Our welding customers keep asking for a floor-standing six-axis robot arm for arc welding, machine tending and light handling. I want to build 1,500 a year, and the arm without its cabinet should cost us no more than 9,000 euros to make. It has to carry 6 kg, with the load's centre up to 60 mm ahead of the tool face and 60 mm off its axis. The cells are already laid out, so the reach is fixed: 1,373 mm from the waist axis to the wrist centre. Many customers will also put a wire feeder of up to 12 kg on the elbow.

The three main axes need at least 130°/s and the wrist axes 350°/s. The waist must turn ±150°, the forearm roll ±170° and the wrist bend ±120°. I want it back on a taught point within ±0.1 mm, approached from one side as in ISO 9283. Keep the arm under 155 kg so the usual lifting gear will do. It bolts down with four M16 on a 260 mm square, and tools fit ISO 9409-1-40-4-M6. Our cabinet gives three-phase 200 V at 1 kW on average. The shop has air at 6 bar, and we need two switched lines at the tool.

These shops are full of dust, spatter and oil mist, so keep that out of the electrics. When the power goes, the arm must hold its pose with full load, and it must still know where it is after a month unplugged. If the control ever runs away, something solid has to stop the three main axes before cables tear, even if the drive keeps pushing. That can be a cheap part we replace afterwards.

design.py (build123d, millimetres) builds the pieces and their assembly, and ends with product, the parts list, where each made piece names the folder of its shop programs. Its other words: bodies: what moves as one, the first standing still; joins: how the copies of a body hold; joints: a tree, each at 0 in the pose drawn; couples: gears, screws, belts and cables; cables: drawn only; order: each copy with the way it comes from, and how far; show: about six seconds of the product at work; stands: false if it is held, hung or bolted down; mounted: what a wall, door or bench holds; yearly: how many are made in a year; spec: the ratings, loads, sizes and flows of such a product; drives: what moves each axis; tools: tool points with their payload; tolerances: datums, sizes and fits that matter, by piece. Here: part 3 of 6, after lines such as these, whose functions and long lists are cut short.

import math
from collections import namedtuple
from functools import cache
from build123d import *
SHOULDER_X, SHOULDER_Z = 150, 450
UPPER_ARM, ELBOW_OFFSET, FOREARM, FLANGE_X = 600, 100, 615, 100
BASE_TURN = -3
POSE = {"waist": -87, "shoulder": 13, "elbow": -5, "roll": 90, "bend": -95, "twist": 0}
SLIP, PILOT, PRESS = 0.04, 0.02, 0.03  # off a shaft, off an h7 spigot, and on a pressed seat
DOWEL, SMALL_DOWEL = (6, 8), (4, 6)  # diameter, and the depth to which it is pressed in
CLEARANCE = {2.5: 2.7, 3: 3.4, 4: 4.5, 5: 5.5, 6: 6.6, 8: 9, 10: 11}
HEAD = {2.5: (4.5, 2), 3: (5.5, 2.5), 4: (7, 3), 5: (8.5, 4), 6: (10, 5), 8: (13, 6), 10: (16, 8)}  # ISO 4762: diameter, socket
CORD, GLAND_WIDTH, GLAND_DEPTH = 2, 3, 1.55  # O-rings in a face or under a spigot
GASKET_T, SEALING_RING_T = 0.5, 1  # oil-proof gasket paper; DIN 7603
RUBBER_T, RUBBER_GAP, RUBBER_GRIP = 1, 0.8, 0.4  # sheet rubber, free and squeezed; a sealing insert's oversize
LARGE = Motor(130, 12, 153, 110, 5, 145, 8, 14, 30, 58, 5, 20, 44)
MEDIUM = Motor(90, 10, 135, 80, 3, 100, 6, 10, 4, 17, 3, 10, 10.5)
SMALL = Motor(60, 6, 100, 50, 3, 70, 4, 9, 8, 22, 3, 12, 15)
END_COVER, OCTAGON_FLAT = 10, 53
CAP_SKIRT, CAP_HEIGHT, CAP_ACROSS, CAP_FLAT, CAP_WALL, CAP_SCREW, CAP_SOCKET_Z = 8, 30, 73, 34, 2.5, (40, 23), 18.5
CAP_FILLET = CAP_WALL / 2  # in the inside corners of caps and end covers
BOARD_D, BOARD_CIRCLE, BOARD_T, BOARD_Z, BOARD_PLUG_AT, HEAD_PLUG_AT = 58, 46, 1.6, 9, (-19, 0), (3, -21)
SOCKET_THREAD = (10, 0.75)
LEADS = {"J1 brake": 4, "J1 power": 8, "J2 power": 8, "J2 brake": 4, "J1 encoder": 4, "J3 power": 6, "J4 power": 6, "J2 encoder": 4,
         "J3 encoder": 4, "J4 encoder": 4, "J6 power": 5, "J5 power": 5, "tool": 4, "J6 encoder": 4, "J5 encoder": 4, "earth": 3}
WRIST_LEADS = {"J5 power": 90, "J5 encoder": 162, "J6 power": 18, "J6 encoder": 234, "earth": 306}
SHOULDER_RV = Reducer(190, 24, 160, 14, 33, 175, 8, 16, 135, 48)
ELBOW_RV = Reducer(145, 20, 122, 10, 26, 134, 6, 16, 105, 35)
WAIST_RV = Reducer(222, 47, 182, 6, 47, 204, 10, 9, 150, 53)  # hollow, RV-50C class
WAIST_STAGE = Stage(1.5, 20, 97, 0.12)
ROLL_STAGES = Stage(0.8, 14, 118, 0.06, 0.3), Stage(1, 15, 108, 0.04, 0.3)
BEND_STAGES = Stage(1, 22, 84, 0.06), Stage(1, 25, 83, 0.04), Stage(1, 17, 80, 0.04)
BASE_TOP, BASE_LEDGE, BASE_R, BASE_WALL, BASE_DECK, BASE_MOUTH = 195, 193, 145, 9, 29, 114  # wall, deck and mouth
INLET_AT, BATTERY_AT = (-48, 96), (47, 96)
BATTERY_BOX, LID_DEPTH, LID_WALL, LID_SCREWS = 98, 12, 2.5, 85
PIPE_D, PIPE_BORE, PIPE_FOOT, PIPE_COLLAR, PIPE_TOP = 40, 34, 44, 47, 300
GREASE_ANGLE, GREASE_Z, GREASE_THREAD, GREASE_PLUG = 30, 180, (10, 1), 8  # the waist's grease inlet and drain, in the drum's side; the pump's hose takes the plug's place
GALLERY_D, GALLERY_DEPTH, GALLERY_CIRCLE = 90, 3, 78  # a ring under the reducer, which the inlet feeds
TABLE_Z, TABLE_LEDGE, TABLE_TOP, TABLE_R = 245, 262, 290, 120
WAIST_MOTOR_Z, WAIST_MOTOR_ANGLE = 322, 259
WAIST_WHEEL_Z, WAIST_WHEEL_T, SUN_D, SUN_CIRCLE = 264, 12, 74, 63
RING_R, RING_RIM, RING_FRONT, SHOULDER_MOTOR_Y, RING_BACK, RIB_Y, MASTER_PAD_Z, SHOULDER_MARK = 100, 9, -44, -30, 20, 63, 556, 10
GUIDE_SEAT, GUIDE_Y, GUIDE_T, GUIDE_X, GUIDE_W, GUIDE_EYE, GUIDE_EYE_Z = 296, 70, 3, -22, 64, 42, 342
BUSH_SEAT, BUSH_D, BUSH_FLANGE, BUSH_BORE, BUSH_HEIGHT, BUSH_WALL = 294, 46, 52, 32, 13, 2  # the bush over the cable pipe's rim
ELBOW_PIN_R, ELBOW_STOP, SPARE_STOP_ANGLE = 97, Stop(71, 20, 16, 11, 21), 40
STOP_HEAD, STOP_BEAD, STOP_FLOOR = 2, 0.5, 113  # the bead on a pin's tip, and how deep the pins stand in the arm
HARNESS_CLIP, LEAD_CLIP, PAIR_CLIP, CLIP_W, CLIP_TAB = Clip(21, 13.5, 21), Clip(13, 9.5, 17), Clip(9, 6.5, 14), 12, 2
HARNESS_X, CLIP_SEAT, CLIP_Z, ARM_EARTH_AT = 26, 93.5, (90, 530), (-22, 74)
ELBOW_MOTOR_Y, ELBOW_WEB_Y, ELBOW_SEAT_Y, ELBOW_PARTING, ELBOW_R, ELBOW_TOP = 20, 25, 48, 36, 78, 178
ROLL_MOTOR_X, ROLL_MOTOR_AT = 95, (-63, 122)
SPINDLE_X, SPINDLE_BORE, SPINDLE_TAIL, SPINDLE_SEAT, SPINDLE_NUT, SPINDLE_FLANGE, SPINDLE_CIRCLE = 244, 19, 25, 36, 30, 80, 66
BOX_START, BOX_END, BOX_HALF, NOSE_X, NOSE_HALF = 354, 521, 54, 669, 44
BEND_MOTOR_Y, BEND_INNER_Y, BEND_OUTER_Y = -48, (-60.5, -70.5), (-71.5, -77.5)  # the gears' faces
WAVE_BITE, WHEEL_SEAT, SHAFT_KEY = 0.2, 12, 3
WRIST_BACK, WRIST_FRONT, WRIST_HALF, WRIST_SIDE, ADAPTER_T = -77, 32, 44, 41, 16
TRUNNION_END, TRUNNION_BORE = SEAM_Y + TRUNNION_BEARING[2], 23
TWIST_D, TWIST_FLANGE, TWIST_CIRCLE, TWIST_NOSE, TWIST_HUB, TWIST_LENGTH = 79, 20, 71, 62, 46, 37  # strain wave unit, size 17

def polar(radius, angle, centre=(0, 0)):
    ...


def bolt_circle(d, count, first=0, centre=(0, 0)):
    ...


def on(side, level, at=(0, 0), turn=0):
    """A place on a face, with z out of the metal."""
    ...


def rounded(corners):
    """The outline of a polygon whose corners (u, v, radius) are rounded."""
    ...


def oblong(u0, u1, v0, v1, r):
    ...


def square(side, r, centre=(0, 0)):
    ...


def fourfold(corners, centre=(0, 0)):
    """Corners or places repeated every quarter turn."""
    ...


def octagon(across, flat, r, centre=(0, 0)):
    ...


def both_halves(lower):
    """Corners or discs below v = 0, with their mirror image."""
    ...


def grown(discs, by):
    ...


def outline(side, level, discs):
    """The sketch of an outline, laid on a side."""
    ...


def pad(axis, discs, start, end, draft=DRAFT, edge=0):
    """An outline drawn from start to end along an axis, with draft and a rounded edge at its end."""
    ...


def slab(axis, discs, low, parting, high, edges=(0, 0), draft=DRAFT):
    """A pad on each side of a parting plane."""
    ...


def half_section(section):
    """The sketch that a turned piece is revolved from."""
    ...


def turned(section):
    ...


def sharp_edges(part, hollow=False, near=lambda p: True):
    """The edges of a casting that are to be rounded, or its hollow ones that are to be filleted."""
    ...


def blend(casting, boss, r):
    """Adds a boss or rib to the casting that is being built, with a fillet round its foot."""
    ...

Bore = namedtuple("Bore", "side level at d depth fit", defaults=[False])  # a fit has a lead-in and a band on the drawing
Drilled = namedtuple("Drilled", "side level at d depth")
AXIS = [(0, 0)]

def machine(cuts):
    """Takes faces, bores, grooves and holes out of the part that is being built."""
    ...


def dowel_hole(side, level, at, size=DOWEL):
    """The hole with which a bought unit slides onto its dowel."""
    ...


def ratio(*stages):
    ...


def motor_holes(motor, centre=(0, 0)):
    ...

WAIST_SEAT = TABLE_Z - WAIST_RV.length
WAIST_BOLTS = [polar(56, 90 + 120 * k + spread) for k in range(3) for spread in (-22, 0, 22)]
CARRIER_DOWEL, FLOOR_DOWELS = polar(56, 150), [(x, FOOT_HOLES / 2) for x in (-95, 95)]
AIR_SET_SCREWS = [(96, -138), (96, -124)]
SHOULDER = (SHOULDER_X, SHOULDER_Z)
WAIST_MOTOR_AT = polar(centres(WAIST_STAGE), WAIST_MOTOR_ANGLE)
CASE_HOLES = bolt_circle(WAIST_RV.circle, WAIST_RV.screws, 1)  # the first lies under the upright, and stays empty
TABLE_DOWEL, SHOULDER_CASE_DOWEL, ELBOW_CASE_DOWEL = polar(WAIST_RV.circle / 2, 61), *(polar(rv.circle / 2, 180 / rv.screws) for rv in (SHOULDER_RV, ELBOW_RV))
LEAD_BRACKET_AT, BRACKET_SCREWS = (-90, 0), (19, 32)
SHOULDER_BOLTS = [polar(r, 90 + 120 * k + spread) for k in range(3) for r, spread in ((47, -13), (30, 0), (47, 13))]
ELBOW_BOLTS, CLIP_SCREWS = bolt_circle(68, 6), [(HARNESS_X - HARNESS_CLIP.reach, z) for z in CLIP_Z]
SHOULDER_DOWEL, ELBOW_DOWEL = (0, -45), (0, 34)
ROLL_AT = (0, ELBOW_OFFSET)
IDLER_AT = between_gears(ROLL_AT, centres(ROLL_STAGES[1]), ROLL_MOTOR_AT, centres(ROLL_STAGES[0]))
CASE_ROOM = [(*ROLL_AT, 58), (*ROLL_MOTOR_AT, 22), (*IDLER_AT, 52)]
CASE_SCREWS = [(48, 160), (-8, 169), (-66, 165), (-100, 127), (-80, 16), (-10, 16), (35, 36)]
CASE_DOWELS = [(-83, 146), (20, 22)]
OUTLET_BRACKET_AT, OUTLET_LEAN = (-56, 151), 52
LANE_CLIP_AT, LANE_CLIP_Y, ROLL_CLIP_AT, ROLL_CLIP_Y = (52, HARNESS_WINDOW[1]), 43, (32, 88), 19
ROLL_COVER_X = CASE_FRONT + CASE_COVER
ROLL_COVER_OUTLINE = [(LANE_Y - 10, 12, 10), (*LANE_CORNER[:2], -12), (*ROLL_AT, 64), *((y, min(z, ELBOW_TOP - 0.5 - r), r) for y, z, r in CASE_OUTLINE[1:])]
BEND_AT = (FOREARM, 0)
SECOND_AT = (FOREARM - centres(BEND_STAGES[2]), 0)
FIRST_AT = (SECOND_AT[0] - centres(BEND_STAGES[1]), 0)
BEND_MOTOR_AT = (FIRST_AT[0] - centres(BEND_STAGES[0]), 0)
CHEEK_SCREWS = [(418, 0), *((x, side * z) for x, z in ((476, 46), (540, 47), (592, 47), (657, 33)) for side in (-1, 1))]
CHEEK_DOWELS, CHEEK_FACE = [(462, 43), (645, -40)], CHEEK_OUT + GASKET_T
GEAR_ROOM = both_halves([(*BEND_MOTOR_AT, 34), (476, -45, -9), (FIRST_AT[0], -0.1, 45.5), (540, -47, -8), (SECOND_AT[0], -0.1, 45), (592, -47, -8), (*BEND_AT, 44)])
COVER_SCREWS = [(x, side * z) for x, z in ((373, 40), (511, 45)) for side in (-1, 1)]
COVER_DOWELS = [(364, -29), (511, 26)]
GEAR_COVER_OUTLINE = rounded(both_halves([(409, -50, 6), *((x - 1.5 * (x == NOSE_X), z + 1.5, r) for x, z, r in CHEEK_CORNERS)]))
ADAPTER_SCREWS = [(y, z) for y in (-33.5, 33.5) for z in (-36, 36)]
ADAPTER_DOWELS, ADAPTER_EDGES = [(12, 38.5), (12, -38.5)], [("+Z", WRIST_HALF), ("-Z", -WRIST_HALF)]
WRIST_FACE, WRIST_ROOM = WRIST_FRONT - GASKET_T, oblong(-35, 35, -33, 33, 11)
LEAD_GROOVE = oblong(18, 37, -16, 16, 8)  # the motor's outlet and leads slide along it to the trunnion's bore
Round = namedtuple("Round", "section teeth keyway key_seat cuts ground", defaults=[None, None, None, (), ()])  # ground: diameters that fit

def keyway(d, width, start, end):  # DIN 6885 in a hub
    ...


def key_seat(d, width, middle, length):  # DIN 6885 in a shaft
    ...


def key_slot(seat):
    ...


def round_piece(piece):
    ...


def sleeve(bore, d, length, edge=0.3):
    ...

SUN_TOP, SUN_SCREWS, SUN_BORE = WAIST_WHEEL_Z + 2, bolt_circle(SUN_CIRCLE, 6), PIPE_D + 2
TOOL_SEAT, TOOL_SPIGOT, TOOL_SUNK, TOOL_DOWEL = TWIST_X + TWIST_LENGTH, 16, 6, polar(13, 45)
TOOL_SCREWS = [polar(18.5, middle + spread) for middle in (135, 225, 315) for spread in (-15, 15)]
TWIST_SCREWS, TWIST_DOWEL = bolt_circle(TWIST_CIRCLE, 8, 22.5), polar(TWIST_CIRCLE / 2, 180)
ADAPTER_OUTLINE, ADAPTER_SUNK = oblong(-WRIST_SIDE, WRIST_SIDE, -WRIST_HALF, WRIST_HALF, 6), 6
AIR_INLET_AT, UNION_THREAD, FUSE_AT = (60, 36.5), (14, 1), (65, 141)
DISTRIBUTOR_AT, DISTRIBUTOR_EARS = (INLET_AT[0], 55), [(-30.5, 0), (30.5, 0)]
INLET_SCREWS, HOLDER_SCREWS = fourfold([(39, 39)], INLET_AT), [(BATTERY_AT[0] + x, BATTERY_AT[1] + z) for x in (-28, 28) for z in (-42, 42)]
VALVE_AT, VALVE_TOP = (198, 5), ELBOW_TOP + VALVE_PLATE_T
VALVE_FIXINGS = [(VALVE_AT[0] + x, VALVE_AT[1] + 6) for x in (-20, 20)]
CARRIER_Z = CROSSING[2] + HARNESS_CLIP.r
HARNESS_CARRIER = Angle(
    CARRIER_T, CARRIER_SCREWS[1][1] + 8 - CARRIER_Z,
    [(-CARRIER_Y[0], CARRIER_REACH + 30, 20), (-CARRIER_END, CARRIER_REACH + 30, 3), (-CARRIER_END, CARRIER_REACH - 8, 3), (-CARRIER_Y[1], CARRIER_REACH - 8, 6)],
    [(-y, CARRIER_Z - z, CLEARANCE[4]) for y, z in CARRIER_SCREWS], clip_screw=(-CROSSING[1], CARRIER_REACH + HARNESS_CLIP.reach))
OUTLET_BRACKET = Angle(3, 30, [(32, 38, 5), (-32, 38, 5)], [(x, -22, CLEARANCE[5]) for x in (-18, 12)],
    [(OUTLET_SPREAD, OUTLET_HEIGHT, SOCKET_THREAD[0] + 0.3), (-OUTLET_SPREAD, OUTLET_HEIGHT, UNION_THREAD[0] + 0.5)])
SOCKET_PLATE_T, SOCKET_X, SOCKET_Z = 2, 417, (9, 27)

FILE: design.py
# ---------------------------------------------------------------- Gaskets
Gasket = namedtuple("Gasket", "outline openings t", defaults=[GASKET_T])


def gasket_holes(screws, size, dowels=(), pin=0):
    return [[(*at, CLEARANCE[size] / 2)] for at in screws] + [[(*at, pin / 2 + 0.15)] for at in dowels]


CASE_GASKET = Gasket(grown(ROLL_COVER_OUTLINE, -0.1), [grown(CASE_ROOM, 0.5), *gasket_holes(CASE_SCREWS, 6, CASE_DOWELS, 6)])
CHEEK_GASKET = Gasket(grown(GEAR_COVER_OUTLINE, -0.1), [grown(GEAR_ROOM, 0.5), *gasket_holes(CHEEK_SCREWS, 4, CHEEK_DOWELS, 4)])
MOTOR_GASKET = Gasket(square(SMALL.side + 1, 6), [[(0, 0, SMALL.pilot / 2 + 0.3)], *gasket_holes(motor_holes(SMALL), SMALL.screw)])
COVER_GASKET = Gasket(rounded(both_halves([(BOX_START + 2, -46.5, 8), (440, 1 - BOX_HALF, 200), (BOX_END - 1.5, 1 - BOX_HALF, 4)])),
                      [rounded(both_halves([(366, -22, 6), (382, -22, 3), (382, -41, 12), (502, -41, 12)])), *gasket_holes(COVER_SCREWS, 5, COVER_DOWELS, 4)])
WRIST_GASKET = Gasket(grown(ADAPTER_OUTLINE, -0.3), [[*WRIST_ROOM[:2], *LEAD_GROOVE[1:3], *WRIST_ROOM[2:]], *gasket_holes(ADAPTER_SCREWS, 5, ADAPTER_DOWELS, 4)])


def flat_gasket(gasket):
    with BuildPart() as sheet:
        extrude(outline("+Z", 0, gasket.outline), gasket.t, dir=(0, 0, 1))
        extrude([outline("+Z", 0, opening) for opening in gasket.openings], gasket.t, dir=(0, 0, 1), mode=Mode.SUBTRACT)
    return sheet.part


def make_gear_case_gasket():
    return flat_gasket(CASE_GASKET)


def make_gear_cover_gasket():
    return flat_gasket(CHEEK_GASKET)


def make_motor_gasket():
    return flat_gasket(MOTOR_GASKET)


def make_cable_cover_gasket():
    return flat_gasket(COVER_GASKET)


def make_wrist_gasket():
    return flat_gasket(WRIST_GASKET)


# ---------------------------------------------------------------- Mouldings and the encoder's board
CAP_SCREWS = fourfold([CAP_SCREW, CAP_SCREW[::-1]])
END_COVER_SCREWS, ENCODER_BOSS = fourfold([(57, 21)]), 60
LID_HOLES = [(-LID_SCREWS / 2, 0), (LID_SCREWS / 2, 0)]
BOARD_HOLES = bolt_circle(BOARD_CIRCLE, 3)
CAP_SOCKET_X, CAP_NUT_X = 1.4 - CAP_ACROSS / 2, 4.2 - CAP_ACROSS / 2
CAP_CUTS = [Bore("-X", CAP_SOCKET_X - 2, [(0, CAP_SOCKET_Z)], 16, 2), Drilled("-X", CAP_SOCKET_X, [(0, CAP_SOCKET_Z)], SOCKET_THREAD[0] + 0.2, 5)]


def fluted(side, flute, r):
    """A square whose corners are scooped out for the flange's screws."""
    return rounded(fourfold([(side / 2, flute, r / 2), (flute, flute, r), (flute, side / 2, r / 2)]))


def tapered_pins(places, d, start, end):
    with BuildPart() as pins:
        for at in places:
            add(pad("Z", [(*at, d / 2)], start, end, 1))
    return pins.part


def encoder_cap_skin():
    with BuildPart() as skin:
        add(pad("Z", fluted(MEDIUM.side, 29, 8), 0, CAP_SKIRT, edge=1))
        add(pad("Z", octagon(CAP_ACROSS, CAP_FLAT, 8), CAP_SKIRT - 1, CAP_HEIGHT, 4, 3))
        for side in (-1, 1):  # a rib beside each screw
            for root, tip in zip(fourfold([(34.6, side * 15.5, 1.1)]), fourfold([(42.5, side * 17.5, 1.1)])):
                add(pad("Z", [root, tip], CAP_SKIRT - 1, CAP_SKIRT + 7, 2, 0.5))
        fillet(sharp_edges(skin.part, True), CAP_FILLET)
        add(tapered_pins(CAP_SCREWS, 3.8, CAP_SKIRT + 1, -1), mode=Mode.SUBTRACT)
    return skin.part


def encoder_cap_room():
    with BuildPart() as room:
        add(pad("Z", grown(fluted(MEDIUM.side, 29, 8), -CAP_WALL), -1, CAP_SKIRT - CAP_WALL))
        add(tapered_pins(CAP_SCREWS, 9, CAP_SKIRT - 1, -2), mode=Mode.SUBTRACT)
        fillet(sharp_edges(room.part, near=lambda p: 0 < p.Z < CAP_SKIRT / 2), 1.5)  # where the bosses join the skirt
        fillet(room.faces().sort_by(Axis.Z)[-1].edges(), CAP_FILLET)
        blend(room, pad("Z", grown(octagon(CAP_ACROSS, CAP_FLAT, 8), 0.5 - CAP_WALL), -1, CAP_HEIGHT - CAP_WALL, 4, CAP_FILLET), 3)
        add(pad("Z", oblong(CAP_SOCKET_X, CAP_NUT_X + 0.05, -8, 8, 0.5), CAP_HEIGHT - 1, CAP_SOCKET_Z - 8, 0.6), mode=Mode.SUBTRACT)  # seat of the socket's nut
    return room.part


def make_encoder_cap():
    with BuildPart() as cap:
        add(encoder_cap_skin())
        add(encoder_cap_room(), mode=Mode.SUBTRACT)
        machine(CAP_CUTS)
    return cap.part


def end_cover_skin():
    with BuildPart() as skin:
        add(pad("Z", octagon(LARGE.side, OCTAGON_FLAT, 5), 0, END_COVER, 2, CAP_FILLET + CAP_WALL))
        add(tapered_pins(CAP_SCREWS + END_COVER_SCREWS, 3.8, END_COVER + 1, -1), mode=Mode.SUBTRACT)
        add(tapered_pins(AXIS, ENCODER_BOSS + 1, END_COVER + 1, -1), mode=Mode.SUBTRACT)
    return skin.part


def end_cover_room():
    with BuildPart() as room:
        add(pad("Z", square(LARGE.side, 5), -1, END_COVER - CAP_WALL))
        add(tapered_pins(CAP_SCREWS + END_COVER_SCREWS, 7.5, END_COVER, -2), mode=Mode.SUBTRACT)
        add(tapered_pins(AXIS, ENCODER_BOSS + 5, END_COVER, -2), mode=Mode.SUBTRACT)
        fillet(room.faces().sort_by(Axis.Z)[-1].inner_wires().edges(), CAP_FILLET)
        add(pad("Z", grown(octagon(LARGE.side, OCTAGON_FLAT, 5), -CAP_WALL), -1, END_COVER - CAP_WALL, 2, CAP_FILLET), mode=Mode.INTERSECT)
    return room.part


def make_motor_end_cover():
    with BuildPart() as cover:
        add(end_cover_skin())
        add(end_cover_room(), mode=Mode.SUBTRACT)
    return cover.part


CAP_GASKET = Gasket(fluted(MEDIUM.side, 29, 8), [[(0, 0, ENCODER_BOSS / 2 + 3)], *gasket_holes(CAP_SCREWS, 3)], RUBBER_T)
END_GASKET = Gasket(octagon(LARGE.side, OCTAGON_FLAT, 5), [[(0, 0, ENCODER_BOSS / 2 + 0.3)], *gasket_holes(CAP_SCREWS + END_COVER_SCREWS, 3)], RUBBER_T)


def make_encoder_cap_gasket():
    return flat_gasket(CAP_GASKET)


def make_end_cover_gasket():
    return flat_gasket(END_GASKET)


BUSH_LIP, BUSH_ROUND = PIPE_TOP + 1 - BUSH_SEAT, 3

def pipe_bush_skin():
    """It turns with the turret, and its rolled lip keeps the leads off the standing pipe. The pipe's seal shuts its flange in"""
    seat = BUSH_D + 3 * PRESS
    with BuildPart() as skin:
        revolve(half_section([(BUSH_BORE, 0), (BUSH_FLANGE, 0), (BUSH_FLANGE, BUSH_WALL), (seat, BUSH_WALL), (seat, BUSH_WALL + 2.5),
                              (BUSH_D - 0.4, BUSH_HEIGHT), (BUSH_BORE + 0.4, BUSH_HEIGHT)]), Axis.Z)
        fillet(skin.edges().group_by(Axis.Z)[-1], BUSH_ROUND)
    return skin.part


def pipe_bush_room():
    wide, narrow, top = BUSH_D - 2 * BUSH_WALL, BUSH_BORE + 2 * BUSH_WALL, BUSH_HEIGHT - BUSH_WALL
    with BuildPart() as room:
        revolve(half_section([(0, -1), (wide, -1), (wide - 0.4, top), (narrow + 0.4, top), (narrow + 0.2, BUSH_LIP), (0, BUSH_LIP)]), Axis.Z)
        fillet(room.edges().group_by(Axis.Z)[-1], BUSH_ROUND - BUSH_WALL)
    return room.part


def make_pipe_bush():
    with BuildPart() as bush:
        add(pipe_bush_skin())
        add(pipe_bush_room(), mode=Mode.SUBTRACT)
    return bush.part


LID_OUTLINE = octagon(BATTERY_BOX, BATTERY_BOX - 18, 6)


def battery_lid_skin():
    with BuildPart() as skin:
        add(pad("Z", LID_OUTLINE, 0, LID_DEPTH, 2, 2.5))
        for y in range(-30, 31, 12):  # grip ribs
            add(pad("Z", [(-30, y, 1), (30, y, 1)], LID_DEPTH - 0.5, LID_DEPTH + 1, 5))
        add(tapered_pins(LID_HOLES, 5.1, LID_DEPTH + 1, -1), mode=Mode.SUBTRACT)
    return skin.part


def battery_lid_room():
    with BuildPart() as room:
        add(pad("Z", grown(LID_OUTLINE, -LID_WALL), -1, LID_DEPTH - LID_WALL, 2, 1))
        add(tapered_pins(LID_HOLES, 9.5, LID_DEPTH, -2), mode=Mode.SUBTRACT)
        for x in (-15, 15):  # these ribs keep the cells in
            add(pad("Z", [(x, -30, 0.8), (x, 30, 0.8)], LID_DEPTH - 2, 0.4, 1), mode=Mode.SUBTRACT)
    return room.part


def make_battery_lid():
    with BuildPart() as lid:
        add(battery_lid_skin())
        add(battery_lid_room(), mode=Mode.SUBTRACT)
    return lid.part


def make_encoder_board():
    with BuildPart() as board:
        with BuildSketch():
            Circle(BOARD_D / 2)
            with Locations(*BOARD_HOLES):
                Circle(CLEARANCE[2.5] / 2, mode=Mode.SUBTRACT)
        extrude(amount=BOARD_T)
    return board.part


# ---------------------------------------------------------------- Servo motors, bought
# The flange's face is z = 0, the shaft points to -z and the sockets to -x. A lip seal sits in the flange
POWER_THREAD, MEDIUM_THREAD = (27, 1.5), (17, 1)
LEAD_OUTLET, LEAD_SPREAD = (-SMALL.side / 2 - 3, 16), 3  # the small motors' flying leads leave a moulded outlet rearward, flat along the case
Socket = namedtuple("Socket", "z boss thread length")
LARGE_SOCKETS = [Socket(125, 10, POWER_THREAD, 10), Socket(36, 8, SOCKET_THREAD, 6)]  # power, brake
MEDIUM_SOCKET = Socket(78, 13, MEDIUM_THREAD, 7)  # power with brake; it is angled, and faces the motor's rear
MEDIUM_SOCKET_X = -MEDIUM.side / 2 - MEDIUM_SOCKET.boss
Inside = namedtuple("Inside", "bore journal race front rear brake stack encoder")
MOTOR_INSIDE = {
    LARGE: Inside(112, 17, (40, 12), 2, 136, (18, 44), (60, 120), LARGE.length + RUBBER_GAP + END_COVER),
    MEDIUM: Inside(76, 12, (28, 8), 3, 121, (15, 42), (56, 106), MEDIUM.length),
    SMALL: Inside(52, 12, (24, 6), 2, 78, (11, 26), (35, 69), 88),
}


def motor_housing(motor):
    inside = MOTOR_INSIDE[motor]
    (race_d, race_w), pilot = inside.race, motor.pilot - PILOT
    shape = octagon(motor.side, OCTAGON_FLAT, 5) if motor is LARGE else fluted(motor.side, round(motor.side * 0.325), motor.side / 15)
    with BuildPart() as housing:
        add(pad("Z", octagon(motor.side, motor.side * 0.84, 3), 0, motor.flange, 0))
        add(turned([(0, -motor.spigot), (pilot, -motor.spigot, 0.5), (pilot, 0), (0, 0)]))
        add(pad("Z", grown(shape, -0.8), motor.flange, motor.length, 0))
        seams = [motor.flange - 1, inside.brake[1] + 8, inside.stack[1] - 12, motor.length]
        for start, end in zip(seams, seams[1:]):  # brake case, stator case and end shield
            add(pad("Z", shape, start + 1, end, 0))
        if motor is LARGE:
            add(pad("Z", [(0, 0, ENCODER_BOSS / 2)], motor.length, inside.encoder, 0))
        if motor is MEDIUM:  # grooves along the edges of each side
            for at in fourfold([(motor.side / 2 + 0.6, y) for y in (-19, 19)]):
                add(pad("Z", [(*at, 2)], motor.flange + 2, motor.length - 2, 0), mode=Mode.SUBTRACT)
            add(pad("X", square(22, 2, (0, MEDIUM_SOCKET.z - 11)), 2 - motor.side / 2, MEDIUM_SOCKET_X - 11, 0, 1.5))
            add(pad("Z", [(MEDIUM_SOCKET_X, 0, MEDIUM_THREAD[0] / 2)], MEDIUM_SOCKET.z, MEDIUM_SOCKET.z + MEDIUM_SOCKET.length, 0))
        if motor is SMALL:
            add(pad("Z", oblong(LEAD_OUTLET[0] - 3, 2 - motor.side / 2, -LEAD_SPREAD - 4, LEAD_SPREAD + 4, 1.5), motor.flange - 2, LEAD_OUTLET[1], 0))
        for socket in LARGE_SOCKETS if motor is LARGE else []:
            top = -motor.side / 2 - socket.boss
            add(pad("X", square(socket.thread[0] * 1.4, 2, (0, socket.z)), 2 - motor.side / 2, top, 0))
            add(pad("X", [(0, socket.z, socket.thread[0] / 2)], top, top - socket.length, 0))
        neck = inside.journal + 1
        tail = [(neck, inside.encoder), (inside.bore, inside.encoder), (inside.bore, motor.length - 2),
            (0, motor.length - 2)] if motor is SMALL else [(neck, inside.encoder), (0, inside.encoder)]
        add(turned([(0, -motor.spigot), (neck, -motor.spigot), (neck, inside.front), (race_d, inside.front), (race_d, inside.front + race_w), (inside.bore, inside.front + race_w),
                    (inside.bore, inside.rear), (race_d, inside.rear), (race_d, inside.rear + race_w), (neck, inside.rear + race_w), *tail]), mode=Mode.SUBTRACT)
        machine([Bore("+Z", motor.flange, motor_holes(motor), CLEARANCE[motor.screw], motor.flange), *motor_threads(motor)])
    return housing.part


def motor_threads(motor):
    return {LARGE: [Bore("+Z", motor.length, CAP_SCREWS + END_COVER_SCREWS, 3, 10)], MEDIUM: [Bore("+Z", motor.length, CAP_SCREWS, 3, 10)], SMALL: []}[motor]


def motor_stator(motor):
    inside = MOTOR_INSIDE[motor]
    (start, end), gap, head = inside.stack, inside.bore * 0.6, inside.bore / 9
    turns = [(gap + 6, start), (gap + 6, start - head, 2), (inside.bore - 6, start - head, 2), (inside.bore - 6, start)]
    return turned([(gap + 1, start), *turns, (inside.bore, start), (inside.bore, end), *[(d, start + end - z, *edge) for d, z, *edge in reversed(turns)], (gap + 1, end)])


def shaft_thread(motor):
    return Bore("-Z", -motor.reach, AXIS, {LARGE: 5, MEDIUM: 4, SMALL: 3}[motor], 12)


def motor_key_seat(motor):
    return key_seat(motor.shaft, motor.key, -motor.key_at, motor.key_length)


def motor_rotor(motor):
    inside = MOTOR_INSIDE[motor]
    (start, end), drum, disc = inside.stack, inside.bore * 0.6, inside.brake[1] - 6
    with BuildPart() as rotor:
        add(turned([(0, -motor.reach), (motor.shaft - 0.02, -motor.reach, 0.5), (motor.shaft - 0.02, -motor.shoulder), (inside.journal - SLIP, -motor.shoulder),
                    (inside.journal - SLIP, disc), (inside.bore * 0.7, disc), (inside.bore * 0.7, disc + 3), (inside.journal - SLIP, disc + 3),
                    (inside.journal - SLIP, start), (drum, start), (drum, end), (inside.journal - SLIP, end), (inside.journal - SLIP, inside.encoder + 2), (0, inside.encoder + 2)]))
        extrude(key_slot(motor_key_seat(motor)), motor.key, dir=(1, 0, 0), mode=Mode.SUBTRACT)
        machine([shaft_thread(motor)])
    return rotor.part


def motor_brake(motor):
    inside = MOTOR_INSIDE[motor]
    (start, end), bore, room = inside.brake, inside.journal + 6, inside.bore * 0.7 + 2
    return turned([(bore, start), (inside.bore, start), (inside.bore, end), (bore, end), (bore, end - 2.8), (room, end - 2.8), (room, end - 6.2), (bore, end - 6.2)])


def motor_bearing(motor):
    inside = MOTOR_INSIDE[motor]
    return turned(sleeve(inside.journal, *inside.race))


BOARD_POSTS = Bore("+Z", BOARD_Z, BOARD_HOLES, 2.5, 6)


def motor_encoder(motor):
    with BuildPart() as encoder:
        add(turned([(38, 0), (51, 0), (51, 6), (0, 6), (0, 4), (38, 4)]))
        if motor is not SMALL:
            with Locations(*[(*at, 6) for at in BOARD_HOLES]):
                Cylinder(2.4, BOARD_Z - 6, align=(Align.CENTER, Align.CENTER, Align.MIN))
            machine([BOARD_POSTS])
    return encoder.part


def make_code_disc():
    return turned([(0, 2), (35, 2), (35, 3), (0, 3)])


# ---------------------------------------------------------------- Reducers, bought
# The case's seat is z = 0, and the output faces +z, but the waist's is drawn in place, with its output down. Discs, cranks, pins and main bearings are inside
CARRIER_SUNK = 11
CASE_THREADS = Bore("+Z", TABLE_Z, CASE_HOLES, 10, 22)
SUN_THREADS = Bore("+Z", SUN_TOP, SUN_SCREWS, 4, 9)
OUTPUT_THREADS = {SHOULDER_RV: Bore("+Z", SHOULDER_RV.length, [(x, -z) for x, z in SHOULDER_BOLTS], 10, 18), ELBOW_RV: Bore("+Z", ELBOW_RV.length, ELBOW_BOLTS, 10, 15)}
TWIST_THREADS = Bore("+Z", TWIST_LENGTH, TOOL_SCREWS, 4, 9)
INPUT_END = {SHOULDER_RV: 88, ELBOW_RV: 49}  # from the motor's flange


def make_waist_reducer_case():
    rv, low = WAIST_RV, TABLE_Z - WAIST_RV.flange
    with BuildPart() as case:
        add(turned([(rv.hub + 0.4, low), (rv.d, low, 1.5), (rv.d, TABLE_Z, 0.5), (rv.pilot - PILOT, TABLE_Z), (rv.pilot - PILOT, TABLE_Z + rv.spigot, 0.5),
            (rv.hub + 0.4, TABLE_Z + rv.spigot),
                    (rv.hub + 0.4, 235.2), (rv.hub + 16.4, 235.2), (rv.hub + 16.4, 209.8), (rv.hub + 0.4, 209.8)]))
        machine([CASE_THREADS, dowel_hole("+Z", TABLE_Z, TABLE_DOWEL)])
    return case.part


def make_waist_reducer_carrier():
    hub = WAIST_RV.hub - PILOT
    with BuildPart() as carrier:
        add(turned([(48, WAIST_SEAT), (hub, WAIST_SEAT, 0.5), (hub, 210), (hub + 16, 210), (hub + 16, 235), (hub, 235), (hub, TABLE_Z + 3), (60.2, TABLE_Z + 3),
            (60.2, 229.8), (48, 229.8)]))
        machine([Bore("+Z", TABLE_Z + 3, WAIST_BOLTS, CLEARANCE[10], 60), Bore("+Z", TABLE_Z + 3, WAIST_BOLTS, 17.5, CARRIER_SUNK), dowel_hole("-Z", WAIST_SEAT, CARRIER_DOWEL)])
        machine([Bore("+Z", TABLE_Z + 3, bolt_circle(GALLERY_CIRCLE, 3, GREASE_ANGLE), 10, 60)])  # grease passes through the three crank bearings and the discs
    return carrier.part


def make_waist_reducer_sun():
    with BuildPart() as sun:
        add(turned([(SUN_BORE, 230), (60, 230), (60, 254), (SUN_D - SLIP, 254), (SUN_D - SLIP, SUN_TOP, 0.5), (SUN_BORE, SUN_TOP)]))
        machine([SUN_THREADS])
    return sun.part


def reducer_case(rv):
    bore = rv.hub + 0.4
    with BuildPart() as case:
        add(turned([(bore, -rv.spigot), (rv.pilot - PILOT, -rv.spigot, 0.5), (rv.pilot - PILOT, 0), (rv.d, 0, 0.5), (rv.d, rv.flange, 0.5), (rv.pilot, rv.flange),
            (rv.pilot, rv.nose, 0.5), (bore, rv.nose),
                    (bore, rv.flange - 3.8), (bore + 9, rv.flange - 3.8), (bore + 9, 1.8), (bore, 1.8)]))
        machine([Bore("+Z", rv.flange, bolt_circle(rv.circle, rv.screws), CLEARANCE[rv.screw], rv.flange), dowel_hole("-Z", 0, polar(rv.circle / 2, -180 / rv.screws))])
    return case.part


def reducer_output(rv, motor):
    hub, bore = rv.hub - PILOT, 2 * motor.shaft + 1
    with BuildPart() as output:
        add(turned([(bore, 1 - rv.spigot), (hub, 1 - rv.spigot), (hub, 2), (hub + 9, 2), (hub + 9, rv.flange - 4), (hub, rv.flange - 4), (hub, rv.length, 0.5), (bore, rv.length)]))
        machine([OUTPUT_THREADS[rv], dowel_hole("+Z", rv.length, (0, -(SHOULDER_DOWEL if rv is SHOULDER_RV else ELBOW_DOWEL)[1]))])
    return output.part


def keyed_to(motor, outside):
    """A reducer's input, bored for a motor's shaft; z runs along the shaft from the motor's flange."""
    hole = CLEARANCE[shaft_thread(motor).d]
    section = [(motor.shaft, motor.shoulder, 0.3), *outside, (hole, outside[-1][1]), (hole, motor.reach + 0.5), (motor.shaft, motor.reach + 0.5)]
    return round_piece(Round(section, keyway=keyway(motor.shaft, motor.key, motor.shoulder, motor.reach)))


def reducer_input_gear(rv, motor):
    return keyed_to(motor, [(2 * motor.shaft, motor.shoulder), (2 * motor.shaft, motor.reach + 8, 3), (motor.shaft + 4, motor.reach + 8), (motor.shaft + 4, INPUT_END[rv])])


def make_twist_reducer_case():
    with BuildPart() as case:
        add(turned([(43.2, -3), (SMALL.pilot - PILOT, -3, 0.5), (SMALL.pilot - PILOT, 0), (TWIST_D, 0, 0.5), (TWIST_D, TWIST_FLANGE, 0.3), (TWIST_NOSE, TWIST_FLANGE),
            (TWIST_NOSE, TWIST_LENGTH - 1, 1),
                    (TWIST_HUB + 0.2, TWIST_LENGTH - 1), (TWIST_HUB + 0.2, 32.1), (TWIST_HUB + 8.4, 28), (TWIST_HUB + 0.2, 23.9), (TWIST_HUB + 0.2, 10), (43.2, 10)]))
        machine([Bore("+Z", TWIST_FLANGE, TWIST_SCREWS, CLEARANCE[4], TWIST_FLANGE), dowel_hole("-Z", 0, TWIST_DOWEL, SMALL_DOWEL)])
    return case.part


def make_twist_reducer_flexspline():
    with BuildPart() as output:
        add(turned([(41.6, 1), (43, 1), (43, 21), (TWIST_HUB, 21), (TWIST_HUB, 24), (TWIST_HUB + 8, 28), (TWIST_HUB, 32), (TWIST_HUB, TWIST_LENGTH), (TOOL_SPIGOT - PILOT, TWIST_LENGTH),
                    (TOOL_SPIGOT - PILOT, TWIST_LENGTH + 4, 0.5), (0, TWIST_LENGTH + 4), (0, 20), (41.6, 20)]))
        machine([TWIST_THREADS, Bore("+Z", TWIST_LENGTH, [TOOL_DOWEL], *SMALL_DOWEL)])
    return output.part


WAVE_END = 26


def make_twist_wave_generator():
    return keyed_to(SMALL, [(18, SMALL.shoulder), (18, 18), (41.4, 18), (41.4, WAVE_END, 0.5)])


# ---------------------------------------------------------------- Standard parts, bought
def cap_screw(d, length):  # ISO 4762
    head, socket = HEAD[d]
    with BuildPart() as screw:
        revolve(half_section([(0, -length), (d, -length, d / 10), (d, 0), (head, 0), (head, d, d / 10), (0, d)]), Axis.Z)
        with BuildSketch(Plane.XY.offset(d)):
            RegularPolygon(socket / 2, 6, major_radius=False)
        extrude(amount=-0.55 * d, mode=Mode.SUBTRACT)
    return screw.part


def button_screw(d, length):  # ISO 7380
    head, height = 1.75 * d, 0.55 * d
    with BuildPart() as screw:
        with BuildSketch(Plane.XZ):
            with BuildLine():
                Polyline((0.35 * d, height), (0, height), (0, -length), (d / 2, -length), (d / 2, 0), (head / 2, 0), (head / 2, 0.15 * height))
                RadiusArc((0.35 * d, height), (head / 2, 0.15 * height), d)
            make_face()
        revolve(axis=Axis.Z)
        with BuildSketch(Plane.XY.offset(height)):
            RegularPolygon(0.3 * d, 6, major_radius=False)
        extrude(amount=-0.6 * height, mode=Mode.SUBTRACT)
    return screw.part


def make_set_screw():  # ISO 4026 M4x5
    with BuildPart() as screw:
        revolve(half_section([(0, -5), (4, -5, 0.5), (4, 0), (0, 0)]), Axis.Z)
        with BuildSketch():
            RegularPolygon(1, 6, major_radius=False)
        extrude(amount=-2, mode=Mode.SUBTRACT)
    return screw.part


def ring(bore, d, width):
    return turned([(bore, 0), (d, 0), (d, width), (bore, width)])


def dowel(d, length):  # ISO 2338
    return turned([(0, 0), (d, 0, d / 10), (d, length, d / 10), (0, length)])


DIAMOND_LAND, DIAMOND_FLANK = 1, 30  # as DIN 6321 C


def make_clocking_dowel():
    """A diamond pin. Its lands set the angle; along x, toward the pilot that centres the joint, it leaves 0.1 each way."""
    d, length = DOWEL
    shank = d + 0.012  # n6
    waist = DIAMOND_LAND / 2 + d / 2 * math.tan(math.radians(DIAMOND_FLANK))
    with BuildPart() as pin:
        revolve(half_section([(0, -length), (shank, -length, d / 10), (shank, 0), (d, 0), (d, length, d / 10), (0, length)]), Axis.Z)
        with BuildSketch():
            with PolarLocations(0, 2):
                Polygon((DIAMOND_LAND / 2, -d / 2), (d, -d / 2), (d, d / 2), (DIAMOND_LAND / 2, d / 2), (waist, 0), align=None)
        extrude(amount=length, mode=Mode.SUBTRACT)
    return pin.part


def parallel_key(width, length, height=None):  # DIN 6885 A; it lies along z and rises along x
    return pad("X", [(0, z, width / 2) for z in (width / 2, length - width / 2)], 0, height or width, 0)


def wave_washer(wave):
    """Three waves, at the height that they have when fitted, and a little into the seat below them."""
    rise = (wave.high + WAVE_BITE - wave.t) / 2
    rims = [Edge.make_spline([(*polar(d / 2, a), rise - WAVE_BITE + rise * math.cos(math.radians(3 * a))) for a in range(0, 360, 10)], periodic=True) for d in (wave.bore, wave.d)]
    with BuildPart() as washer:
        extrude(Face.make_surface_from_curves(*rims), amount=wave.t, dir=(0, 0, 1))
    return washer.part


def stop_buffer(stop):
    return ring(stop.neck, stop.d, stop.height - STOP_HEAD)


def make_blanking_plug():
    grip = ELBOW_STOP.shank + 0.08
    return turned([(12, -8), (grip, -8, 1), (grip, 0), (ELBOW_STOP.d, 0), (ELBOW_STOP.d, STOP_HEAD, 1), (0, STOP_HEAD), (0, 0), (12, 0)])


LOCK_NUT = (45, 7)


def make_lock_nut():  # DIN 981
    with BuildPart() as nut:
        revolve(half_section(sleeve(SPINDLE_NUT, *LOCK_NUT, 0.6)), Axis.Z)
        with PolarLocations(LOCK_NUT[0] / 2, 4):
            Box(4, 5, 2 * LOCK_NUT[1], mode=Mode.SUBTRACT)
    return nut.part


IN_GLAND = Pos(0, 0, CORD / 2 - GLAND_DEPTH)


def o_ring(d):
    """By its mean diameter."""
    with BuildPart() as seal:
        Torus(d / 2, CORD / 2)
    return seal.part


def shaft_seal(bore, d, width):  # DIN 3760 A; the lip faces +z
    room = d - bore
    shape = [(0.93, 0), (1, 0.1), (1, 0.9), (0.93, 1), (0.72, 1), (0.72, 0.28), (0.3, 0.28), (0.3, 0.56), (0.4, 0.66), (0.3, 0.95), (0.2, 0.95), (0, 0.72), (0.2, 0.28), (0.2, 0)]
    return turned([(bore + a * room, b * width) for a, b in shape])


def bearing_ring(size, outer):
    bore, d, width = size
    pitch, ball = (bore + d) / 2, (d - bore) / 4
    with BuildPart() as race:
        revolve(half_section(sleeve(pitch + 0.6 * ball, d, width) if outer else sleeve(bore, pitch - 0.6 * ball, width)), Axis.Z)
        with Locations((0, 0, width / 2)):
            Torus(pitch / 2, 0.52 * ball, mode=Mode.SUBTRACT)
    return race.part


def bearing_balls(size):
    bore, d, width = size
    pitch, ball = (bore + d) / 2, (d - bore) / 4
    with BuildPart() as balls:
        with Locations((0, 0, width / 2 - 0.2 * ball)):
            add(ring(pitch - 0.35 * ball, pitch + 0.35 * ball, 0.8 * ball))
        with Locations((0, 0, width / 2)), PolarLocations(pitch / 2, round(1.5 * pitch / ball)):
            Sphere(ball / 2)
    return balls.part


def hex_fitting(across, height, section):
    with BuildPart() as fitting:
        with BuildSketch():
            RegularPolygon(across / 2, 6, major_radius=False, rotation=30)
            Circle(section[0][0] / 2 + 0.5, mode=Mode.SUBTRACT)
        extrude(amount=height)
        revolve(half_section(section), Axis.Z)
    return fitting.part


def make_screw_plug():  # DIN 906; its taper thread seals
    with BuildPart() as plug:
        revolve(half_section([(0, -GREASE_PLUG), (GREASE_THREAD[0], -GREASE_PLUG, 0.6), (GREASE_THREAD[0], 0, 0.4), (0, 0)]), Axis.Z)
        with BuildSketch():
            RegularPolygon(2.5, 6, major_radius=False)
        extrude(amount=-4, mode=Mode.SUBTRACT)
    return plug.part


def make_grease_nipple():  # DIN 71412 A, M6
    head = [(6, 3), (4.9, 4.4), (4.9, 5.8), (6.5, 6.8), (6.5, 7.9), (3.2, 10.5), (0, 10.5), (0, 3), (2.5, 3)]
    return hex_fitting(7, 3, [(2.5, -5.5), (6, -5.5, 0.6), *head])


def make_nipple_cap():
    return turned([(5, 4.4), (9, 4.4), (9, 10), (5, 15), (0, 15), (0, 10.5), (6.5, 10.5), (6.5, 6.8), (5, 5.8)])


FITTING_TOP = 14


def make_push_in_fitting():
    return hex_fitting(11, 8, [(2, -4), (5, -4), (5, 0), (10, 0), (10, 12), (12, 12), (12, FITTING_TOP), (6.2, FITTING_TOP), (6.2, 9), (2, 9)])


UNION_OUT, UNION_IN, UNION_NUT = 12, 23, 4


def make_bulkhead_union():
    return hex_fitting(17, UNION_NUT, [(6.2, -UNION_IN), (12, -UNION_IN), (12, -18), (UNION_THREAD[0], -18), (UNION_THREAD[0], 7), (12, 7), (12, UNION_OUT), (6.2, UNION_OUT),
                                       (6.2, -4), (4, -4), (4, -7), (6.2, -7)])


AIR_OUTLET_Z, AIR_OUTLET_REACH, AIR_OUTLET_SPREAD = 9, 14, 6


def make_tool_air_outlet():
    """Both ports face the tool, so that neither tube stands out into the fork: one takes the hose, and one the tool's tube."""
    ports = [(y, AIR_OUTLET_Z) for y in (-AIR_OUTLET_SPREAD, AIR_OUTLET_SPREAD)]
    with BuildPart() as outlet:
        add(hex_fitting(10, 3, [(0, -4), (5, -4), (5, 0), (9, 0), (9, AIR_OUTLET_Z + 7, 0.5), (0, AIR_OUTLET_Z + 7)]))
        add(pad("X", [(*at, 5.5) for at in ports], -6, AIR_OUTLET_REACH, 0))
        add(pad("X", [(*at, 2) for at in ports], 1, 5, 0), mode=Mode.SUBTRACT)
        machine([Bore("+X", AIR_OUTLET_REACH, ports, 6.2, 10)])
    return outlet.part


TEE_Z = 62


def make_air_tee():
    with BuildPart() as tee:
        add(hex_fitting(12, 8, [(0, -4), (5, -4), (5, 0), (11, 0), (11, 18), (8, 18), (8, 34), (12, 34), (12, TEE_Z), (0, TEE_Z)]))
        add(slab("X", [(0, TEE_Z, 7)], -14, 0, 14, (1, 1), 0))
        machine([Bore("+X", 14, [(0, TEE_Z)], 4, 28)])
    return tee.part


def make_solenoid_valve():
    with BuildPart() as valve:
        add(pad("Z", oblong(-26, 26, -15, 15, 2), 0, 31, 0, 1))
        machine([Bore("+Z", 31, [(x - VALVE_AT[0], y - VALVE_AT[1]) for x, y in VALVE_FIXINGS], CLEARANCE[4], 31), *VALVE_PORTS])
    return valve.part


def make_solenoid_coil():
    """The valve's two pilots, side by side in one case."""
    return pad("X", oblong(-12, 12, 2, 28, 3), 26, 72, 0, 2)


VALVE_PORTS = [Bore("-Y", -15, [(-11, 14), (11, 14)], 5, 6), Bore("-X", -26, [(-5, 20)], 5, 6)]
AIR_SET_AT, AIR_SET_Z = (131, -146), 218


def make_air_set():
    """Filter and regulator on its bracket, with the coupling for the works' air."""
    with BuildPart() as unit:
        add(pad("Z", oblong(90, 114, -160, -118, 3), BASE_LEDGE, BASE_LEDGE + 3, 0))
        with Locations((AIR_SET_AT[0], AIR_SET_AT[1] - 16, 0)):
            add(slab("Z", square(44, 5), 186, AIR_SET_Z, 238, (2, 2)))
            add(turned([(0, 150), (32, 150, 5), (36, 186), (30, 186), (30, 248, 2), (0, 248)]))
        with Locations(on("-Y", AIR_SET_AT[1] - 35, (AIR_SET_AT[0], AIR_SET_Z))):
            add(hex_fitting(17, 9, [(0, 0), (14, 0), (14, 14), (20, 14, 1), (20, 36, 1), (12, 36), (12, 50, 1), (0, 50)]))
        machine([Bore("+Z", BASE_LEDGE + 3, AIR_SET_SCREWS, CLEARANCE[5], 3)])
    return unit.part


Plug = namedtuple("Plug", "thread depth d height reach")
POWER_PLUG, SIGNAL_PLUG, MEDIUM_PLUG_TOP = Plug(POWER_THREAD, 10, 33, 34, 42), Plug(SOCKET_THREAD, 6, 16, 15, 20), 36
WRIST_PLUG_TOP, WRIST_SOCKET_BACK, WRIST_PLUG_BODY = 11, -12, oblong(-5, 5, -4, 4, 0.5)


def elbow_plug(plug):
    """A keyed circular plug with a coupling nut; its cable leaves along +x."""
    with BuildPart() as body:
        add(turned([(plug.thread[0], 0), (plug.d, 0, 0.8), (plug.d, plug.depth + 3, 0.8), (0.85 * plug.d, plug.depth + 3), (0.85 * plug.d, plug.height + 0.45 * plug.d, plug.d / 6),
                    (0, plug.height + 0.45 * plug.d), (0, plug.depth + 1), (plug.thread[0], plug.depth + 1)]))
        with Locations(on("+X", 0, (0, plug.height))):
            add(turned([(0, 0), (0.6 * plug.d, 0), (0.6 * plug.d, 0.6 * plug.reach), (0.72 * plug.d, 0.6 * plug.reach), (0.72 * plug.d, plug.reach, 1.5), (0, plug.reach)]))
    return body.part


def make_medium_power_plug():
    bore, floor = MEDIUM_THREAD[0], MEDIUM_SOCKET.length + 1
    return turned([(bore, 0), (22, 0, 0.8), (22, 13, 0.8), (18, 13), (18, 27), (20, 27), (20, MEDIUM_PLUG_TOP, 2), (0, MEDIUM_PLUG_TOP), (0, floor), (bore, floor)])


def make_wrist_socket():
    """Six contacts, 3 mm apart. Its two ears snap through the plate, whose face is z = 0."""
    with BuildPart() as socket:
        add(pad("Z", WRIST_PLUG_BODY, WRIST_SOCKET_BACK, 5, 0))
        add(pad("Z", oblong(-7.5, 7.5, -4, 4, 0.5), 0, 1, 0))
        with BuildSketch(Plane.XZ):
            Polygon((4, -11.5), (6.4, -11.5), (6.4, -6), (7.1, -SOCKET_PLATE_T), (6.5, -SOCKET_PLATE_T), (6.5, -0.5), (5.7, -0.5), (5.7, -10), (4, -10), align=None)
            mirror(about=Plane.YZ)
        extrude(amount=2, both=True)
        add(pad("Z", oblong(-4.3, 4.3, -3.3, 3.3, 0.3), -3, 5, 0), mode=Mode.SUBTRACT)
    return socket.part


def make_wrist_plug():
    with BuildPart() as plug:
        add(pad("Z", oblong(-4.25, 4.25, -3.25, 3.25, 0.3), -2.8, 5, 0))
        add(pad("Z", WRIST_PLUG_BODY, 5, WRIST_PLUG_TOP, 0))
        with BuildSketch(Plane.YZ):  # thumb latch
            Polygon((3, 7), (4.1, 7), (4.1, 2), (5.2, 2), (5.8, WRIST_PLUG_TOP), (4.9, WRIST_PLUG_TOP), (4.7, 8), (3, 8), align=None)
        extrude(amount=1.5, both=True)
    return plug.part


SOCKET_COLLAR, SOCKET_STEM, PANEL_NUT = 3, 6.5, 2.5


def make_signal_socket():
    return hex_fitting(13, SOCKET_COLLAR, [(0, -SOCKET_STEM), (SOCKET_THREAD[0], -SOCKET_STEM), (SOCKET_THREAD[0], SOCKET_COLLAR + SIGNAL_PLUG.depth),
        (0, SOCKET_COLLAR + SIGNAL_PLUG.depth)])


def panel_nut(d, across, height):
    with BuildPart() as nut:
        with BuildSketch():
            RegularPolygon(across / 2, 6, major_radius=False)
            Circle(d / 2, mode=Mode.SUBTRACT)
        extrude(amount=height)
    return nut.part


Washer = namedtuple("Washer", "bore d t")
Lug = namedtuple("Lug", "hole d t neck end barrel washer lock")  # DIN 46234, under a plain washer ISO 7089 and a spring lock washer DIN 127 B
INNER_LUG = Lug(5.3, 10, 0.8, 9, 14, 3.9, Washer(5.3, 10, 1), Washer(5.1, 9.2, 1.2))
OUTER_LUG = Lug(8.4, 14, 1, 13, 19, 5.6, Washer(8.4, 16, 1.6), Washer(8.1, 14.8, 2))


def lock_washer(size):
    """As its screw presses it flat; it is twice as high when free."""
    with BuildPart() as washer:
        add(ring(*size))
        with Locations(Location((size.d / 2, 0, size.t / 2), (30, 0, 0))):
            Box(size.d / 2, 0.4, 4 * size.t, mode=Mode.SUBTRACT)
    return washer.part


def ring_terminal(lug):
    """Its wire leaves along +x."""
    with BuildPart() as terminal:
        add(pad("Z", [(0, 0, lug.d / 2), (lug.neck + 2, 0, 1.5)], 0, lug.t, 0))
        add(pad("X", [(0, lug.barrel / 2 + 0.1, lug.barrel / 2)], lug.neck, lug.end, 0))
        machine([Bore("+Z", lug.t, AXIS, lug.hole, lug.t)])
    return terminal.part


FUSE_EAR, FUSE_LENGTH, FUSE_HEIGHT = 2.5, 38, 14


def make_fuse_holder():
    with BuildPart() as holder:
        add(pad("Z", oblong(-FUSE_LENGTH, 4.5, -4.5, 4.5, 1), 0, FUSE_EAR, 0))
        add(pad("Z", oblong(-FUSE_LENGTH, -6, -4.5, 4.5, 1), FUSE_EAR, FUSE_HEIGHT, 0, 0.8))
        machine([Bore("+Z", FUSE_EAR, AXIS, CLEARANCE[3], FUSE_EAR)])
    return holder.part


DISTRIBUTOR_HALF, DISTRIBUTOR_TOP, BATTERY_PLUG_TOP = 26, 12, 18
BATTERY_SOCKETS_AT, BATTERY_PLUG_NOSE = [(8 * (k - 2.5), 0) for k in range(6)], oblong(-2.4, 2.4, -3.4, 3.4, 0.3)


def make_battery_distributor():
    """Two bus bars join its feed terminals to six sockets, one for each encoder."""
    with BuildPart() as block:
        add(pad("Z", [(*at, 4.5) for at in DISTRIBUTOR_EARS], 0, FUSE_EAR, 0))
        add(pad("Z", oblong(-DISTRIBUTOR_HALF, DISTRIBUTOR_HALF, -6, 6, 1), 0, DISTRIBUTOR_TOP, 0, 0.5))
        with Locations(*BATTERY_SOCKETS_AT):
            add(pad("Z", grown(BATTERY_PLUG_NOSE, 0.05), DISTRIBUTOR_TOP, 4.5, 0), mode=Mode.SUBTRACT)
        machine([Bore("+Z", FUSE_EAR, DISTRIBUTOR_EARS, CLEARANCE[3], FUSE_EAR)])
    return block.part


def make_battery_plug():
    with BuildPart() as plug:
        add(pad("Z", BATTERY_PLUG_NOSE, DISTRIBUTOR_TOP, 5, 0))
        add(pad("Z", grown(BATTERY_PLUG_NOSE, 0.7), DISTRIBUTOR_TOP, BATTERY_PLUG_TOP, 0, 0.5))
    return plug.part


INSERT_DEPTH, INSERT_COLLAR, INSERT_RIB, INSERT_CIRCLE = 6, 1.5, 0.8, 10.4


def sealing_insert(bore, holes):
    """A rubber plug with a sealing rib, and a slit to each hole (x, y, diameter), so that it closes round finished leads. Its collar lies on z = 0."""
    d = bore + RUBBER_GRIP
    rib = [(d, -5), (d + 2 * INSERT_RIB, -3.7), (d, -2.7)]
    with BuildPart() as insert:
        revolve(half_section([(0, -INSERT_DEPTH), (d, -INSERT_DEPTH, 0.8), *rib, (d, 0), (bore + 3, 0), (bore + 3, INSERT_COLLAR), (0, INSERT_COLLAR)]), Axis.Z)
        machine([Bore("+Z", INSERT_COLLAR, [at], lead_d, INSERT_COLLAR + INSERT_DEPTH) for *at, lead_d in holes])
    return insert.part


def make_tube_insert():
    return sealing_insert(SPINDLE_BORE, [(*polar(INSERT_CIRCLE / 2, angle), LEADS[name]) for name, angle in WRIST_LEADS.items()])


def make_trunnion_insert():
    return sealing_insert(TRUNNION_BORE, [(LEAD_SPREAD, 0, LEADS["J6 power"]), (-LEAD_SPREAD, 0, LEADS["J6 encoder"])])


def cable_clip(size):  # DIN 3016; the leads run along y
    with BuildPart() as clip:
        add(pad("Y", [(0, size.r, size.r - 0.1)], -CLIP_W / 2 - 1.5, CLIP_W / 2 + 1.5, 0))
        add(pad("Z", oblong(-3, size.reach + 6, -CLIP_W / 2, CLIP_W / 2, 2), 0, CLIP_TAB, 0))
        machine([Bore("+Y", CLIP_W, [(0, size.r)], size.bore, 2 * CLIP_W), Bore("+Z", CLIP_TAB, [(size.reach, 0)], CLEARANCE[5], CLIP_TAB)])
    return clip.part


def make_grommet():
    return turned([(GUIDE_EYE - 8, -2, 1), (GUIDE_EYE + 5, -2, 1), (GUIDE_EYE + 5, 0), (GUIDE_EYE, 0), (GUIDE_EYE, GUIDE_T), (GUIDE_EYE + 5, GUIDE_T),
        (GUIDE_EYE + 5, GUIDE_T + 2, 1), (GUIDE_EYE - 8, GUIDE_T + 2, 1)])


INLET_FLANGE, INLET_BACK, MODULE_SIDE, MODULE_PITCH, MODULE_BACK = 5, 14, 13, 14.5, 22
MODULES_AT = [(MODULE_PITCH * (column - 1.5), MODULE_PITCH * (1.5 - row)) for row in range(4) for column in range(4)]


def make_base_connector():
    """A double rectangular connector: bulkhead housing, two levers and the hood of the controller's cable."""
    with BuildPart() as connector:
        add(pad("Z", square(90, 5), 0, INLET_FLANGE, 0, 1))
        add(pad("Z", square(60, 3), 0, -INLET_BACK, 0))
        add(pad("Z", oblong(-34, 34, -42, 42, 8), INLET_FLANGE, 26, 0))
        add(pad("Z", oblong(-33, 33, -41, 41, 10), 26, 84, 2, 6))
        with Locations((0, 0, 84)):
            add(hex_fitting(34, 8, [(0, 0), (30, 0), (30, 20, 3), (0, 20)]))
        for side in (-1, 1):
            add(slab("Y", [(side * 36, 18, 5), (side * 39, 38, 6)], -22, 0, 22, (2, 2), 0))
            for x in (-15, 15):
                add(pad("Y", [(x, 16, 4)], side * 41, side * 47, 0, 1))
        extrude([outline("-Z", 0, square(MODULE_SIDE + 0.1, 1, at)) for at in MODULES_AT], INLET_BACK, dir=(0, 0, -1), mode=Mode.SUBTRACT)
        machine([Bore("+Z", INLET_FLANGE, fourfold([(39, 39)]), CLEARANCE[4], INLET_FLANGE)])
    return connector.part


def make_contact_module():
    """Each lead ends in a module of its own, which passes pipe and grommets and clips into the connector's frame from behind; the last is a spare."""
    return pad("Z", square(MODULE_SIDE, 1), 0, -MODULE_BACK, 0, 0.5)


HOLDER_FLANGE, HOLDER_BACK, CELL_D, CELL_LENGTH = 11, 60, 34.2, 61.5
CELLS_AT = [(y, z) for z in (-40.5, -6.1) for y in (-17.3, 17.3)]
LID_THREADS = Bore("+Z", HOLDER_FLANGE, LID_HOLES, 4, HOLDER_FLANGE)


def make_battery_holder():
    """Its contacts join the four cells in series, and a ribbon that runs behind them draws them out."""
    with BuildPart() as holder:
        add(pad("Z", LID_OUTLINE, 0, HOLDER_FLANGE, 0))
        add(pad("Z", oblong(-37, 37, -36.5, 36.5, 3), 0, -HOLDER_BACK, 0))
        add(pad("Z", oblong(-34.5, 34.5, -34.6, 34.6, 1), HOLDER_FLANGE, 2.3 - HOLDER_BACK, 0), mode=Mode.SUBTRACT)
        add(pad("Z", oblong(-6, 6, 35, 45, 1), HOLDER_FLANGE, HOLDER_FLANGE + 0.4, 0))  # the ribbon's end
        for side in (-1, 1):  # sprung contacts
            for y, z in CELLS_AT:
                add(pad("X", [(y, z, 6)], side * 35, side * CELL_LENGTH / 2, 20))
        machine([Bore("+Z", HOLDER_FLANGE, [(x - BATTERY_AT[0], z - BATTERY_AT[1]) for x, z in HOLDER_SCREWS], CLEARANCE[4], HOLDER_FLANGE), LID_THREADS])
    return holder.part


def make_cell():  # IEC LR20
    return turned([(0, 0), (CELL_D, 0, 0.8), (CELL_D, CELL_LENGTH - 1.5, 0.8), (9, CELL_LENGTH - 1.5), (9, CELL_LENGTH), (0, CELL_LENGTH)])


# ---------------------------------------------------------------- Where everything stands
AT_BASE = Rot(0, 0, BASE_TURN)
AT_TURRET = AT_BASE * Rot(0, 0, 90 + POSE["waist"])
AT_ARM = AT_TURRET * Pos(SHOULDER_X, 0, SHOULDER_Z) * Rot(0, POSE["shoulder"], 0)
AT_ELBOW = AT_ARM * Pos(0, 0, UPPER_ARM) * Rot(0, -POSE["elbow"], 0)
AT_FOREARM = AT_ELBOW * Pos(0, 0, ELBOW_OFFSET) * Rot(POSE["roll"], 0, 0)
AT_WRIST = AT_FOREARM * Pos(FOREARM, 0, 0) * Rot(0, -POSE["bend"], 0)
AT_FLANGE = AT_WRIST * Rot(POSE["twist"], 0, 0)


def meshing(stage, wheel_turn, wheel_at, pinion_at):
    """The angle at which a pinion's teeth lie in its wheel's gaps."""
    toward = math.degrees(math.atan2(pinion_at[1] - wheel_at[1], pinion_at[0] - wheel_at[0]))
    return toward + 180 + 180 / stage.pinion + (toward - wheel_turn) * ratio(stage)

IDLER_TURN = meshing(ROLL_STAGES[1], POSE["roll"], ROLL_AT, IDLER_AT)
SECOND_TURN = meshing(BEND_STAGES[2], POSE["bend"], BEND_AT, SECOND_AT)
FIRST_TURN = meshing(BEND_STAGES[1], SECOND_TURN, SECOND_AT, FIRST_AT)
AT_IDLER, AT_SPINDLE = AT_ELBOW * on("+X", 0, IDLER_AT, IDLER_TURN), AT_FOREARM * on("+X", 0)
AT_FIRST, AT_SECOND = AT_FOREARM * on("-Y", 0, FIRST_AT, FIRST_TURN), AT_FOREARM * on("-Y", 0, SECOND_AT, SECOND_TURN)
Mount = namedtuple("Mount", "motor case rotor shaft encoder cap")


def mount(motor, link, side, level, at, turn, rotor_turn=0):
    case, rotor = link * on(side, level, at, turn), link * on(side, level, at, rotor_turn)
    encoder = case * Pos(0, 0, MOTOR_INSIDE[motor].encoder)
    return Mount(motor, case, rotor, rotor * Rot(180, 0, 0), encoder, encoder * Pos(0, 0, RUBBER_GAP))


J1 = mount(LARGE, AT_TURRET, "+Z", WAIST_MOTOR_Z, WAIST_MOTOR_AT, 0, meshing(WAIST_STAGE, 0, (0, 0), WAIST_MOTOR_AT))
J2 = mount(LARGE, AT_TURRET, "-Y", SHOULDER_MOTOR_Y, SHOULDER, 90)
J3 = mount(MEDIUM, AT_ELBOW, "-Y", ELBOW_MOTOR_Y, (0, 0), 0)
J4 = mount(MEDIUM, AT_ELBOW, "-X", ROLL_MOTOR_X, ROLL_MOTOR_AT, 90, meshing(ROLL_STAGES[0], IDLER_TURN, IDLER_AT, ROLL_MOTOR_AT))
J5 = mount(SMALL, AT_FOREARM, "+Y", BEND_MOTOR_Y, BEND_MOTOR_AT, 0, meshing(BEND_STAGES[0], FIRST_TURN, FIRST_AT, BEND_MOTOR_AT))
J6 = mount(SMALL, AT_WRIST, "-X", WRIST_FRONT, (0, 0), 180)
CAPPED = J1, J2, J3, J4


def plug_place(mounted, number, turn=0):
    socket = LARGE_SOCKETS[number]
    return mounted.case * on("-X", -mounted.motor.side / 2 - socket.boss, (0, socket.z), turn)


def key_place(seat):
    return Pos(seat.floor, 0, seat.start)


def motor_bearings(*mounts):
    return [j.case * Pos(0, 0, z) for j in mounts for z in (MOTOR_INSIDE[j.motor].front, MOTOR_INSIDE[j.motor].rear)]


def clip_place(angle, size):
    return on("+Y", 0, (angle.clip_screw[0], angle.clip_screw[1] - size.reach), 90)


def clip_screws(places, size):
    return [at * Pos(size.reach, 0, CLIP_TAB) for at in places]


AT_CARRIER, AT_LEAD_BRACKET = AT_ELBOW * on("+X", ROLL_COVER_X, (0, CARRIER_Z), 180), AT_TURRET * on("+Z", TABLE_TOP, LEAD_BRACKET_AT, 270)
AT_OUTLET_BRACKET = AT_ELBOW * on("-Y", ELBOW_WEB_Y, OUTLET_BRACKET_AT, OUTLET_LEAN)
AT_TOOL_SOCKET, AT_ELBOW_UNION = (AT_OUTLET_BRACKET * on("+Y", 0, hole[:2]) for hole in OUTLET_BRACKET.leg_holes)
HARNESS_CLIPS = [*(AT_ARM * on("+Y", CLIP_SEAT, (HARNESS_X, z), 180) for z in CLIP_Z), AT_ELBOW * on("+Y", LANE_CLIP_Y, LANE_CLIP_AT, 270),
                 AT_CARRIER * clip_place(HARNESS_CARRIER, HARNESS_CLIP)]
